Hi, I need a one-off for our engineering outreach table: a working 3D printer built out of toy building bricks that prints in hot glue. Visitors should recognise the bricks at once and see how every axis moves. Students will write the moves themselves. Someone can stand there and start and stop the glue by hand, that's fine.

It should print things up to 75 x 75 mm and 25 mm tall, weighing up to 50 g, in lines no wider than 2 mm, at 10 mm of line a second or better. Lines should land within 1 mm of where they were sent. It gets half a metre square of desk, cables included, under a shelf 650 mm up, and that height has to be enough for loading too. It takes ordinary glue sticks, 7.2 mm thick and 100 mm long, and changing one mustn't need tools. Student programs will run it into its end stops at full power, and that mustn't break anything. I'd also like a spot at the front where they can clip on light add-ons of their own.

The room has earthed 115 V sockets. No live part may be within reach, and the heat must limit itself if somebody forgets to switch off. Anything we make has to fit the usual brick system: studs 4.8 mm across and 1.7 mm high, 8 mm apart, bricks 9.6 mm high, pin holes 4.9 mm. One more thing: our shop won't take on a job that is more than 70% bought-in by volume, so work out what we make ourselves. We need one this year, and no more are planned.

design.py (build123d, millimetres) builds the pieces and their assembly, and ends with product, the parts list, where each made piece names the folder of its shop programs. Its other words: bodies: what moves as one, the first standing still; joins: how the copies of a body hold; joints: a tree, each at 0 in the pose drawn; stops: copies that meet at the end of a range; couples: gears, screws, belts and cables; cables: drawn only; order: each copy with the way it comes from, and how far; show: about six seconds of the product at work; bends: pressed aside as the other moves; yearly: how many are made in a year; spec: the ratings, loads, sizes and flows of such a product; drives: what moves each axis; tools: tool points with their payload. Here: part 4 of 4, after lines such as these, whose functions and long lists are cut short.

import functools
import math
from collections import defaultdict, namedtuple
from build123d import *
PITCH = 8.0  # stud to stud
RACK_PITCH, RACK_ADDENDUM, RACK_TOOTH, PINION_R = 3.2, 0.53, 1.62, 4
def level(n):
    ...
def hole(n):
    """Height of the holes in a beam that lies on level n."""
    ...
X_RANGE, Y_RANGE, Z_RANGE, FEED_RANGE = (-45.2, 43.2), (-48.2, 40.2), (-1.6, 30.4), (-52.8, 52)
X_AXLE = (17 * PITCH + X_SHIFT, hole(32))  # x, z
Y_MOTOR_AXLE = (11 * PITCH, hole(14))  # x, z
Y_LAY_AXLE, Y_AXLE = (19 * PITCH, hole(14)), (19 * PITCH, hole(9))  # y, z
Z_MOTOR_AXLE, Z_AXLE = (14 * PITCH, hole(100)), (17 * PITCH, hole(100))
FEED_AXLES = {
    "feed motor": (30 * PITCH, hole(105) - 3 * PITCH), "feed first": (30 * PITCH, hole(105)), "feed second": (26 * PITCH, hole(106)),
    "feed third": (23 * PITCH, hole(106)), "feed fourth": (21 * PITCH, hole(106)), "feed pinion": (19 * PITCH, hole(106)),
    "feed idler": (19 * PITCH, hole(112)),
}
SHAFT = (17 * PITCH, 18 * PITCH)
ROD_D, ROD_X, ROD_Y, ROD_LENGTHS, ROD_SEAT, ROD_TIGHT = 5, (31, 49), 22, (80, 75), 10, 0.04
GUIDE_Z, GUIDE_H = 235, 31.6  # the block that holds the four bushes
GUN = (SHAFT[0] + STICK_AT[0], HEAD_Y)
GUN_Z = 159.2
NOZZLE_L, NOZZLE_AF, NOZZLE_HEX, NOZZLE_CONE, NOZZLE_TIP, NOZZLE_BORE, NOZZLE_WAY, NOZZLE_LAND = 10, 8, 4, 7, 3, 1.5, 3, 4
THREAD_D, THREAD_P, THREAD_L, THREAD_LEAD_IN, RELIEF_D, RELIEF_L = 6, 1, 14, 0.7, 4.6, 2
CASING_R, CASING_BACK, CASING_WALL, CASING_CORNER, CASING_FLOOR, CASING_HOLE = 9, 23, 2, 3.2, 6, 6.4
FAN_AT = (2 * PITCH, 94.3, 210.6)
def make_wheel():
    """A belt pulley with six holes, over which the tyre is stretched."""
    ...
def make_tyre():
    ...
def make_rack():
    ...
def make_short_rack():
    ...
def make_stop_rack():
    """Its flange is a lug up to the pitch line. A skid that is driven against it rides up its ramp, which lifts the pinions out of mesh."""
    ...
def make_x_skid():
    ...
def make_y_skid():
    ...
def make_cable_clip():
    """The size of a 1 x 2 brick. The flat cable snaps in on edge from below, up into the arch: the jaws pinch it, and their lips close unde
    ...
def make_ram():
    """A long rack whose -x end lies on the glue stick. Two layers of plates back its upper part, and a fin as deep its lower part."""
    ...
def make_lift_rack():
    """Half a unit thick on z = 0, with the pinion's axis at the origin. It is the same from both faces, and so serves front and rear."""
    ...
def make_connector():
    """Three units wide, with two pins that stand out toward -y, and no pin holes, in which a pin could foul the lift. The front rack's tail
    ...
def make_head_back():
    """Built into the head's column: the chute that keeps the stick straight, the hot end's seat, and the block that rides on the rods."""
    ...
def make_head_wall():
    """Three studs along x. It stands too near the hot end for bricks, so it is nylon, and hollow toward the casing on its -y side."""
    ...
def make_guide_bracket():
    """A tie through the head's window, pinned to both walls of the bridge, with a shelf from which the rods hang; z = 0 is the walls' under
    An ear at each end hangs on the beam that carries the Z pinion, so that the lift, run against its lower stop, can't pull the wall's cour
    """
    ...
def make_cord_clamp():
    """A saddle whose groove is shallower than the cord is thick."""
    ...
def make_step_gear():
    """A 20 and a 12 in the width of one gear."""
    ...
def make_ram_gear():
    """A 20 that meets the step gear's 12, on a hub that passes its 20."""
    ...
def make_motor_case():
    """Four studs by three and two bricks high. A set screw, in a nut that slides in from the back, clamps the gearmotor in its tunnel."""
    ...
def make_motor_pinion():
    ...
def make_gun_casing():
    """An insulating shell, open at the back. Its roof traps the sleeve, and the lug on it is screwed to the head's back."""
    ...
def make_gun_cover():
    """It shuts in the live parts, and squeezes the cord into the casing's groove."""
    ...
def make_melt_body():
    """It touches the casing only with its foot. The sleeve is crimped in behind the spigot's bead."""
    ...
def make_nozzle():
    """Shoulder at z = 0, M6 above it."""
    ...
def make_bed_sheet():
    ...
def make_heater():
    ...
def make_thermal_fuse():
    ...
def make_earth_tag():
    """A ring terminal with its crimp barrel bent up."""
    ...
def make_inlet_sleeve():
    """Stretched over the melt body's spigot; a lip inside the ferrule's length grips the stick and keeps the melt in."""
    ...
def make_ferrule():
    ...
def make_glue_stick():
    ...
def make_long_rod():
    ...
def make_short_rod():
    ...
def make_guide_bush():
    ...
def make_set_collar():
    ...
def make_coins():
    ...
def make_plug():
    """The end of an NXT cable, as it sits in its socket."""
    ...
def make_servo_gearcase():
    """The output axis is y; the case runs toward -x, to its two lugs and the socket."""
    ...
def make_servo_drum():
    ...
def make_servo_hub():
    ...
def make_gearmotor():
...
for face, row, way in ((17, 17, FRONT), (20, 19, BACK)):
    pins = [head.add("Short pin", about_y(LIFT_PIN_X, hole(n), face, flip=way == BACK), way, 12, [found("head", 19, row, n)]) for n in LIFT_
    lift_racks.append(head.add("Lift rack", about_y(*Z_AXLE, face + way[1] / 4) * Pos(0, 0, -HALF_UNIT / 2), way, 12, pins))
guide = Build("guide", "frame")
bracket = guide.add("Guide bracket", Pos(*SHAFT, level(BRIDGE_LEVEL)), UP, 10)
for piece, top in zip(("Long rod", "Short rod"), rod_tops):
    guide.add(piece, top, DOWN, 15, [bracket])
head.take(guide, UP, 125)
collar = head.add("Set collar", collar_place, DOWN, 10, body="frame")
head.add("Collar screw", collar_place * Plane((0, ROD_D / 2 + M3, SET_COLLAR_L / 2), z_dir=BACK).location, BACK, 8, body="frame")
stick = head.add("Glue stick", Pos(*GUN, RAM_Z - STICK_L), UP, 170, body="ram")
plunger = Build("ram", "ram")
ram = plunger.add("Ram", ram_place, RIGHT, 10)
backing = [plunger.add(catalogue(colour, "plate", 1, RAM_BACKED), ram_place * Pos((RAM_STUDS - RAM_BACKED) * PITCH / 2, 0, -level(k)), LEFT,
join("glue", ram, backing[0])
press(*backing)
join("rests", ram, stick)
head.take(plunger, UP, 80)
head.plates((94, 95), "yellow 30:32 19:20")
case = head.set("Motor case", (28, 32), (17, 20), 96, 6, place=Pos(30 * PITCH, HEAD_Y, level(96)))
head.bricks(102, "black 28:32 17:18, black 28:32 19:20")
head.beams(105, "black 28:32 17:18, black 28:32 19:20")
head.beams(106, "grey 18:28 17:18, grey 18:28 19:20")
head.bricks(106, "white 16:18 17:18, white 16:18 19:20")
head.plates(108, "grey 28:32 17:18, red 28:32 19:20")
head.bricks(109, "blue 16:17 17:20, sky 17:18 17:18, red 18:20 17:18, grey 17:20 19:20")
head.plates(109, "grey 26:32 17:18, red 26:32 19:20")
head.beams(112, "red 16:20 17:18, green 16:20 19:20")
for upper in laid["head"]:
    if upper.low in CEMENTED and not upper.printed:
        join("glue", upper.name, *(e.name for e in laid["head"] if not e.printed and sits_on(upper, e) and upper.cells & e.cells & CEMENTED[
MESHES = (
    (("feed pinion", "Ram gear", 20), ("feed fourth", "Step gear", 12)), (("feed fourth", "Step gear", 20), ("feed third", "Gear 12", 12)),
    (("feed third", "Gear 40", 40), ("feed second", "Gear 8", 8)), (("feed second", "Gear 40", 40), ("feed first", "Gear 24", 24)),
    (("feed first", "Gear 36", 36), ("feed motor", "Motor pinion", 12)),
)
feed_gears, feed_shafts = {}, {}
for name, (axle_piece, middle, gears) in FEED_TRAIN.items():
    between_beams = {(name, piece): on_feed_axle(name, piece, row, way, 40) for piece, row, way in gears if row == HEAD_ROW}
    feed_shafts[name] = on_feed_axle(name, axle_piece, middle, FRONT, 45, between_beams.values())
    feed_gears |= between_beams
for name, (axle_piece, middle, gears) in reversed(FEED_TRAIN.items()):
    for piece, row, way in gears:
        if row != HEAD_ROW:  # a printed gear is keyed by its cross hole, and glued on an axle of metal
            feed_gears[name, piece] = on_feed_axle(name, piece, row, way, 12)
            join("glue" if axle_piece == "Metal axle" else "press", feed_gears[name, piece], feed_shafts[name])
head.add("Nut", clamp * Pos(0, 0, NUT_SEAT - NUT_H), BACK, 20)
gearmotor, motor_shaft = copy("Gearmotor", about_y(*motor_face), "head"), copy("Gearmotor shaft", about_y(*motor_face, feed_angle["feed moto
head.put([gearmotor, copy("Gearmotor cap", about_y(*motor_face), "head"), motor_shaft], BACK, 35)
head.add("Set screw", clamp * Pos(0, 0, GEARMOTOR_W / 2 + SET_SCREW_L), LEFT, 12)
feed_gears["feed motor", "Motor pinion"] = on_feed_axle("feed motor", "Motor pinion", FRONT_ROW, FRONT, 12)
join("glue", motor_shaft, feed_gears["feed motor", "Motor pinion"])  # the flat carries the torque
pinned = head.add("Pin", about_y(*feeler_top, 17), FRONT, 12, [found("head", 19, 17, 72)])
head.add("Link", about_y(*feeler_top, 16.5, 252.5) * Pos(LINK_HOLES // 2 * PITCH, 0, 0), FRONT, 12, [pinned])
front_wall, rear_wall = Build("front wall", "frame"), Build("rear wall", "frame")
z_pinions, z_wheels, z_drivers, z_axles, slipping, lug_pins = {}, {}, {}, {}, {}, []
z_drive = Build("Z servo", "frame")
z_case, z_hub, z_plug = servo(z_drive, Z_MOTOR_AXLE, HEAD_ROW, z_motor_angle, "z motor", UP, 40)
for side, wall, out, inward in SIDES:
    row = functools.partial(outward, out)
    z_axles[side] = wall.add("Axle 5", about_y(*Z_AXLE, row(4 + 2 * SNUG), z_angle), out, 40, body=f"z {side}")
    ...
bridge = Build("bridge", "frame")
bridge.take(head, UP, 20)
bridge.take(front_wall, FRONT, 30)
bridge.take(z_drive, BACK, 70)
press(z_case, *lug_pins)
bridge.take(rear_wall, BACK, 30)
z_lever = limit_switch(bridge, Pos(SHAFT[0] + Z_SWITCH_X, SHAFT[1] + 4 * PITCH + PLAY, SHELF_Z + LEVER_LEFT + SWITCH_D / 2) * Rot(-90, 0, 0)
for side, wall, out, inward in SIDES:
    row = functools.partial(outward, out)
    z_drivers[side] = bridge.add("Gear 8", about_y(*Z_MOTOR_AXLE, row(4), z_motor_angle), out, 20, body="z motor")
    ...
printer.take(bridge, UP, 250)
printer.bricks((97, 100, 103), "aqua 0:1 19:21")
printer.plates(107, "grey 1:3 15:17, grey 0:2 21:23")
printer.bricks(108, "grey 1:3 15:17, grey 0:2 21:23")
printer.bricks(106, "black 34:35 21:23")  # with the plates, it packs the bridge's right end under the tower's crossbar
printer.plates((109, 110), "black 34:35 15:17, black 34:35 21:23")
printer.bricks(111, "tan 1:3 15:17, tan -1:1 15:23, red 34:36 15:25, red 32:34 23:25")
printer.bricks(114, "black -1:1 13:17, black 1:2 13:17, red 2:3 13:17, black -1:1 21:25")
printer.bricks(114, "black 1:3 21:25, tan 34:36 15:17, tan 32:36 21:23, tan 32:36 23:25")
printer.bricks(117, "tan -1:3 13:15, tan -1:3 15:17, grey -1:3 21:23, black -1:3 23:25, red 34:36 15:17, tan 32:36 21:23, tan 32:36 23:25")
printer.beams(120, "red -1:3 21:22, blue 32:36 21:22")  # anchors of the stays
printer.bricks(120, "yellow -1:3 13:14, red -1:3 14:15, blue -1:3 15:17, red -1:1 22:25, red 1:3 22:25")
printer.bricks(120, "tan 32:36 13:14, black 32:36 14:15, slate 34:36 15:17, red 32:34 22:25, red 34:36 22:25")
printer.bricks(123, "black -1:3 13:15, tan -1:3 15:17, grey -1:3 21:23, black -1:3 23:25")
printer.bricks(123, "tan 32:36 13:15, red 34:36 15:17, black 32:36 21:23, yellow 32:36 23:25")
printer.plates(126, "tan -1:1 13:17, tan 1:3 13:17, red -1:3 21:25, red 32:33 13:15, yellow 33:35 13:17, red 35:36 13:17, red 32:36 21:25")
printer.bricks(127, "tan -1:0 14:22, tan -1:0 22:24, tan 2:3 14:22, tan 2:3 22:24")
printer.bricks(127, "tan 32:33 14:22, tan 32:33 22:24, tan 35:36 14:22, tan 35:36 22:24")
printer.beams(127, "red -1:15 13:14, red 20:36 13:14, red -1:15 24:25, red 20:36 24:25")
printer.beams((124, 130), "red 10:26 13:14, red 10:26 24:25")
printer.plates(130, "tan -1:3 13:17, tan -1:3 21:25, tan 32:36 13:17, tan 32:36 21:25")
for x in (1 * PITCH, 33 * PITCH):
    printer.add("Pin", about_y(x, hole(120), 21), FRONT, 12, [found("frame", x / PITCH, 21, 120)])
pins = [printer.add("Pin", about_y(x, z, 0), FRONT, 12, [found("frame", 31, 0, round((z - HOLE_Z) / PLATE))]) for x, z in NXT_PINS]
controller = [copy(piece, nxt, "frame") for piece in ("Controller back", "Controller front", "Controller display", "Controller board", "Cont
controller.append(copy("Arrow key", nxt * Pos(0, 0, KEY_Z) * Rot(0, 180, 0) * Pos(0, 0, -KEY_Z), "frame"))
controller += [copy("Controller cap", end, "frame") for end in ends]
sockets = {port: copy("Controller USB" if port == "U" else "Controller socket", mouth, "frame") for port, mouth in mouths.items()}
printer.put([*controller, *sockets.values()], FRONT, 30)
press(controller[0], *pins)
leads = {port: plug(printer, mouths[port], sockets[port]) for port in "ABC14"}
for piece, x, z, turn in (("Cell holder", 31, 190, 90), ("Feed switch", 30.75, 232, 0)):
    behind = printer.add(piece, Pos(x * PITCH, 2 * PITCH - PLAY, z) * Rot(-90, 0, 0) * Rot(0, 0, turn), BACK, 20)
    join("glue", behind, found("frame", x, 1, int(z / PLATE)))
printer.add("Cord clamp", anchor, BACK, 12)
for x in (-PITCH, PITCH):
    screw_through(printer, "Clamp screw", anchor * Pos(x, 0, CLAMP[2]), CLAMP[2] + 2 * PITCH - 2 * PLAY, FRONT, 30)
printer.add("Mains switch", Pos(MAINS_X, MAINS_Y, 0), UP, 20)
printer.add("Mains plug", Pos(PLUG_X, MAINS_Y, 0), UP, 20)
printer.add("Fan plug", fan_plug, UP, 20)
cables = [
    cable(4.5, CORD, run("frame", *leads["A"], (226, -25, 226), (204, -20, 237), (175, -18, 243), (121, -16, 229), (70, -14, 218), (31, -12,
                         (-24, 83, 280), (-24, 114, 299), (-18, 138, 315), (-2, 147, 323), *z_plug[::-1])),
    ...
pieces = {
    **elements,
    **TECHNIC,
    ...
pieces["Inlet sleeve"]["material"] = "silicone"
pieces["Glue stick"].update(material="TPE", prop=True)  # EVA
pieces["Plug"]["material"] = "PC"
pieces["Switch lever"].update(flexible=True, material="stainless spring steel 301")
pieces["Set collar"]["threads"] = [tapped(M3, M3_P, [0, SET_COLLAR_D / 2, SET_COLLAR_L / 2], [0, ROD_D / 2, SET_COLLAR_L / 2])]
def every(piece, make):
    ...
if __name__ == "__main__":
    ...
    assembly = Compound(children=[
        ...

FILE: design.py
        *every("Wheel", make_wheel),  # Wheel
        *every("Tyre", make_tyre),  # Tyre
        *every("Red rack", make_rack),  # Red rack
        *every("Grey rack", make_rack),  # Grey rack
        *every("Short rack", make_short_rack),  # Short rack
        *every("Red stop rack", make_stop_rack),  # Red stop rack
        *every("Grey stop rack", make_stop_rack),  # Grey stop rack
        *every("Lift rack", make_lift_rack),  # Lift rack
        *every("Connector", make_connector),  # Connector
        *every("Ram", make_ram),  # Ram
        *every("Motor case", make_motor_case),  # Motor case
        *every("Motor pinion", make_motor_pinion),  # Motor pinion
        *every("Step gear", make_step_gear),  # Step gear
        *every("Ram gear", make_ram_gear),  # Ram gear
        *every("X skid", make_x_skid),  # X skid
        *every("Y skid", make_y_skid),  # Y skid
        *every("Head back", make_head_back),  # Head back
        *every("Head wall", make_head_wall),  # Head wall
        *every("Guide bracket", make_guide_bracket),  # Guide bracket
        *every("Cable clip", make_cable_clip),  # Cable clip
        *every("Cord clamp", make_cord_clamp),  # Cord clamp
        *every("Bed sheet", make_bed_sheet),  # Bed sheet
        *every("Gun casing", make_gun_casing),  # Gun casing
        *every("Gun cover", make_gun_cover),  # Gun cover
        *every("Melt body", make_melt_body),  # Melt body
        *every("Nozzle", make_nozzle),  # Nozzle
        *every("Servo gearcase", make_servo_gearcase),  # Servo gearcase
        *every("Servo drum", make_servo_drum),  # Servo drum
        *every("Servo hub", make_servo_hub),  # Servo hub
        *every("Controller front", make_controller_front),  # Controller front
        *every("Controller back", make_controller_back),  # Controller back
        *every("Controller cap", make_controller_cap),  # Controller cap
        *every("Controller socket", make_controller_socket),  # Controller socket
        *every("Controller USB", make_controller_usb),  # Controller USB
        *every("Plug", make_plug),  # Plug
        *every("Controller display", make_controller_display),  # Controller display
        *every("Controller board", make_controller_board),  # Controller board
        *every("Controller battery", make_controller_battery),  # Controller battery
        *every("Enter key", make_enter_key),  # Enter key
        *every("Back key", make_back_key),  # Back key
        *every("Arrow key", make_arrow_key),  # Arrow key
        *every("Gearmotor", make_gearmotor),  # Gearmotor
        *every("Gearmotor cap", make_gearmotor_cap),  # Gearmotor cap
        *every("Gearmotor shaft", make_gearmotor_shaft),  # Gearmotor shaft
        *every("Fan frame", make_fan_frame),  # Fan frame
        *every("Fan rotor", make_fan_rotor),  # Fan rotor
        *every("Fan label", make_fan_label),  # Fan label
        *every("Limit switch", make_limit_switch),  # Limit switch
        *every("Switch lever", make_switch_lever),  # Switch lever
        *every("Feed switch", make_feed_switch),  # Feed switch
        *every("Fan plug", make_fan_plug),  # Fan plug
        *every("Cell holder", make_cell_holder),  # Cell holder
        *every("Metal axle", make_metal_axle),  # Metal axle
        *every("Mains switch", make_mains_switch),  # Mains switch
        *every("Mains plug", make_mains_plug),  # Mains plug
        *every("Heater", make_heater),  # Heater
        *every("Thermal fuse", make_thermal_fuse),  # Thermal fuse
        *every("Earth tag", make_earth_tag),  # Earth tag
        *every("Inlet sleeve", make_inlet_sleeve),  # Inlet sleeve
        *every("Ferrule", make_ferrule),  # Ferrule
        *every("Glue stick", make_glue_stick),  # Glue stick
        *every("Coins", make_coins),  # Coins
        *every("Long rod", make_long_rod),  # Long rod
        *every("Short rod", make_short_rod),  # Short rod
        *every("Guide bush", make_guide_bush),  # Guide bush
        *every("Set collar", make_set_collar),  # Set collar
        *every("Fan screw", make_fan_screw),  # Fan screw
        *every("Casing screw", make_casing_screw),  # Casing screw
        *every("Clamp screw", make_clamp_screw),  # Clamp screw
        *every("Cover screw", make_cover_screw),  # Cover screw
        *every("Earth screw", make_earth_screw),  # Earth screw
        *every("Washer", make_washer),  # Washer
        *every("Lock nut", make_lock_nut),  # Lock nut
        *every("Set screw", make_set_screw),  # Set screw
        *every("Collar screw", make_collar_screw),  # Collar screw
        *every("Nut", make_nut),  # Nut
        *every("Insert", make_insert),  # Insert
    ])


def hinge(name, on, at, row):
    return {"name": name, "type": "hinge", "on": on, "moves": name, "at": [at[0], row * PITCH, at[1]], "axis": FRONT}


def slide(name, on, moves, at, axis, travel, **more):
    return {"name": name, "type": "slide", "on": on, "moves": moves, "at": at, "axis": axis, "range": travel, **more}


def rolls(pinion, slide_name, teeth, sense, between):
    """A pinion on a rack."""
    return {"follows": pinion, "drive": slide_name, "ratio": sense * 360 / (teeth * RACK_PITCH), "between": between}


product = {
    "name": "Brick-built hot-glue 3D printer",
    # A one-off. The 2 x 4 brick, of which it takes over 300, is moulded in one tool; the rarer bricks, plates, beams, gears and axles are bought LEGO elements.
    # Racks, skids and brackets are printed, and the hot end is machined.
    "yearly": 1,
    "pieces": pieces,
    "bodies": dict(bodies),
    "joins": joins,

    "joints": [
        slide("y", "frame", "y carriage", [Y_MOTOR_AXLE[0], Y_AXLE[0], level(4)], BACK, Y_RANGE),
        slide("x", "y carriage", "x carriage", [X_AXLE[0], 10.5 * PITCH, level(26)], RIGHT, X_RANGE),
        slide("z", "frame", "head", [SHAFT[0] + ROD_X[0], SHAFT[1] + ROD_Y, GUIDE_Z + GUIDE_H / 2], UP, Z_RANGE),
        slide("feed", "head", "ram", [*GUN, hole(106)], UP, FEED_RANGE, comes_out=True),
        *[{"name": name, "type": "hinge", "on": "y carriage", "moves": name, "at": [12.5 * PITCH, *at], "axis": RIGHT} for name, at in (("y pinions", Y_AXLE), ("y lay", Y_LAY_AXLE))],
        hinge("y motor", "y carriage", Y_MOTOR_AXLE, 17.5),
        hinge("x pinions", "x carriage", X_AXLE, 11.5),
        hinge("z front", "frame", Z_AXLE, 15.5),
        hinge("z rear", "frame", Z_AXLE, 21.5),
        hinge("z motor", "frame", Z_MOTOR_AXLE, 15.5),
        *[hinge(name, "head", at, 17.5) for name, at in FEED_AXLES.items()],
        {"name": "fan", "type": "hinge", "on": "frame", "moves": "fan", "at": FAN_AT, "axis": LEFT},
    ],
    "stops": [
        *[{"joint": "y", "at": end, "between": [y_skids[9], y_racks[10, row]]} for end, row in zip(Y_RANGE, (9, 27))],
        *[{"joint": "x", "at": end, "between": [x_skids[0], x_racks[column, 10]]} for end, column in zip(X_RANGE, (8, 24))],
        *[{"joint": "z", "at": end, "between": [head_back, stop]} for end, stop in zip(Z_RANGE, (collar, bracket))],
        {"joint": "feed", "at": FEED_RANGE[0], "between": [ram, head_back]},
    ],
    "couples": [
        rolls("y pinions", "y", 8, -1, [y_pinions[0], y_racks[11, 17]]),
        {"follows": "y lay", "drive": "y pinions", "ratio": -3, "between": [lay_gear, y_gear]},
        {"follows": "y motor", "drive": "y lay", "ratio": -1, "between": [motor_mitre, lay_mitre]},
        rolls("x pinions", "x", 8, -1, [x_pinions[0], x_racks[14, 10]]),
        rolls("z front", "z", 8, 1, [z_pinions["front"], lift_racks[0]]),
        rolls("z rear", "z", 8, 1, [z_pinions["rear"], lift_racks[1]]),
        {"follows": "z motor", "drive": "z front", "ratio": -5, "between": [z_drivers["front"], z_wheels["front"]]},
        *[rolls(name, "feed", 8, -1, [feed_gears[name, "Gear 8"], ram]) for name in ("feed pinion", "feed idler")],
        *[{"follows": b[0], "drive": a[0], "ratio": -a[2] / b[2], "between": [feed_gears[b[:2]], feed_gears[a[:2]]]} for a, b in MESHES],
    ],
    # A servo gives 0.17 N m running, 0.5 stalled and 135 rpm on 7.2 V: more than toy axles bear (0.36 N m), so each train has a limit of its own, which is its peak.
    # X and Y: up to the rated force, weight alone keeps the pinions in their racks; sliding takes 1.3 and 2.6 N. At a stop the skids ride up its ramp against their fingers,
    #   2.3 N/mm each: the teeth skip by the peak, and the carriage stays hooked on. The program takes up 0.2 mm of backlash on X and 0.6 on Y at each reversal.
    # Z: each of the two friction pins slips at 0.015 N m, which puts 0.075 N m on a pinion's axle; the head weighs 3 N, and the servo's own friction holds it.
    # Feed: the gearmotor's clutch slips at 0.006 N m, and the dry train passes on 30 to 62 % of it. Melt and sleeve take 16 N; 0.5 mm/s lays a 1.5 x 1 bead at 13 mm/s for 8 W.
    "drives": [
        {"joint": "x", "by": [x_case, x_hub], "rated": 10, "peak": 35, "speed": 57},
        {"joint": "y", "by": [y_case, y_hub], "rated": 20, "peak": 70, "speed": 19},
        {"joint": "z", "by": [z_case, z_hub], "rated": 18, "peak": 30, "speed": 11.5},
        {"joint": "feed", "by": [gearmotor, motor_shaft], "rated": 30, "peak": 63, "speed": 0.5},
        {"joint": "fan", "by": ["Fan frame-1", "Fan rotor-1"], "rated": 0.003, "peak": 0.006, "speed": 12000},
    ],
    "tools": [{"on": sheet, "at": [X_AXLE[0], 18 * PITCH, level(46)], "payload_kg": 0.05}, {"on": nozzle, "at": [*GUN, GUN_Z - NOZZLE_L], "payload_kg": 0}],
    "bends": [[y_lever, found("y carriage", 23, 9, 22)], [x_lever, found("x carriage", 9, 12, 42)], [z_lever, head_back]],
    "cables": cables,
    "order": printer.steps,
    "show": [
        {"move": {"z": 30, "x": -22, "y": -26, "fan": 360}, "seconds": 1},
        {"move": {"z": -1, "fan": 720}, "seconds": 0.8},
        {"move": {"x": 32, "feed": -2, "fan": 1080}, "seconds": 0.9, "steady": True},
        {"move": {"y": 28, "feed": -4, "fan": 1440}, "seconds": 0.9, "steady": True},
        {"move": {"x": -22, "feed": -6, "fan": 1800}, "seconds": 0.9, "steady": True},
        {"move": {"y": -26, "feed": -8, "fan": 2160}, "seconds": 0.9, "steady": True},
        {"move": {"z": 20, "x": 0, "y": 0, "fan": 2520}, "seconds": 1},
    ],
    "spec": {
        "grams": 2970,
        "hot": {heater: 180},
        "flows": [{"of": "hot glue", "bar": 7.4, "in": [*GUN, GUN_Z + CASING_FLOOR + THREAD_L], "out": [*GUN, GUN_Z - NOZZLE_L + 1], "bore": NOZZLE_BORE - 0.1}],  # the rated 30 N on the stick
    },
}
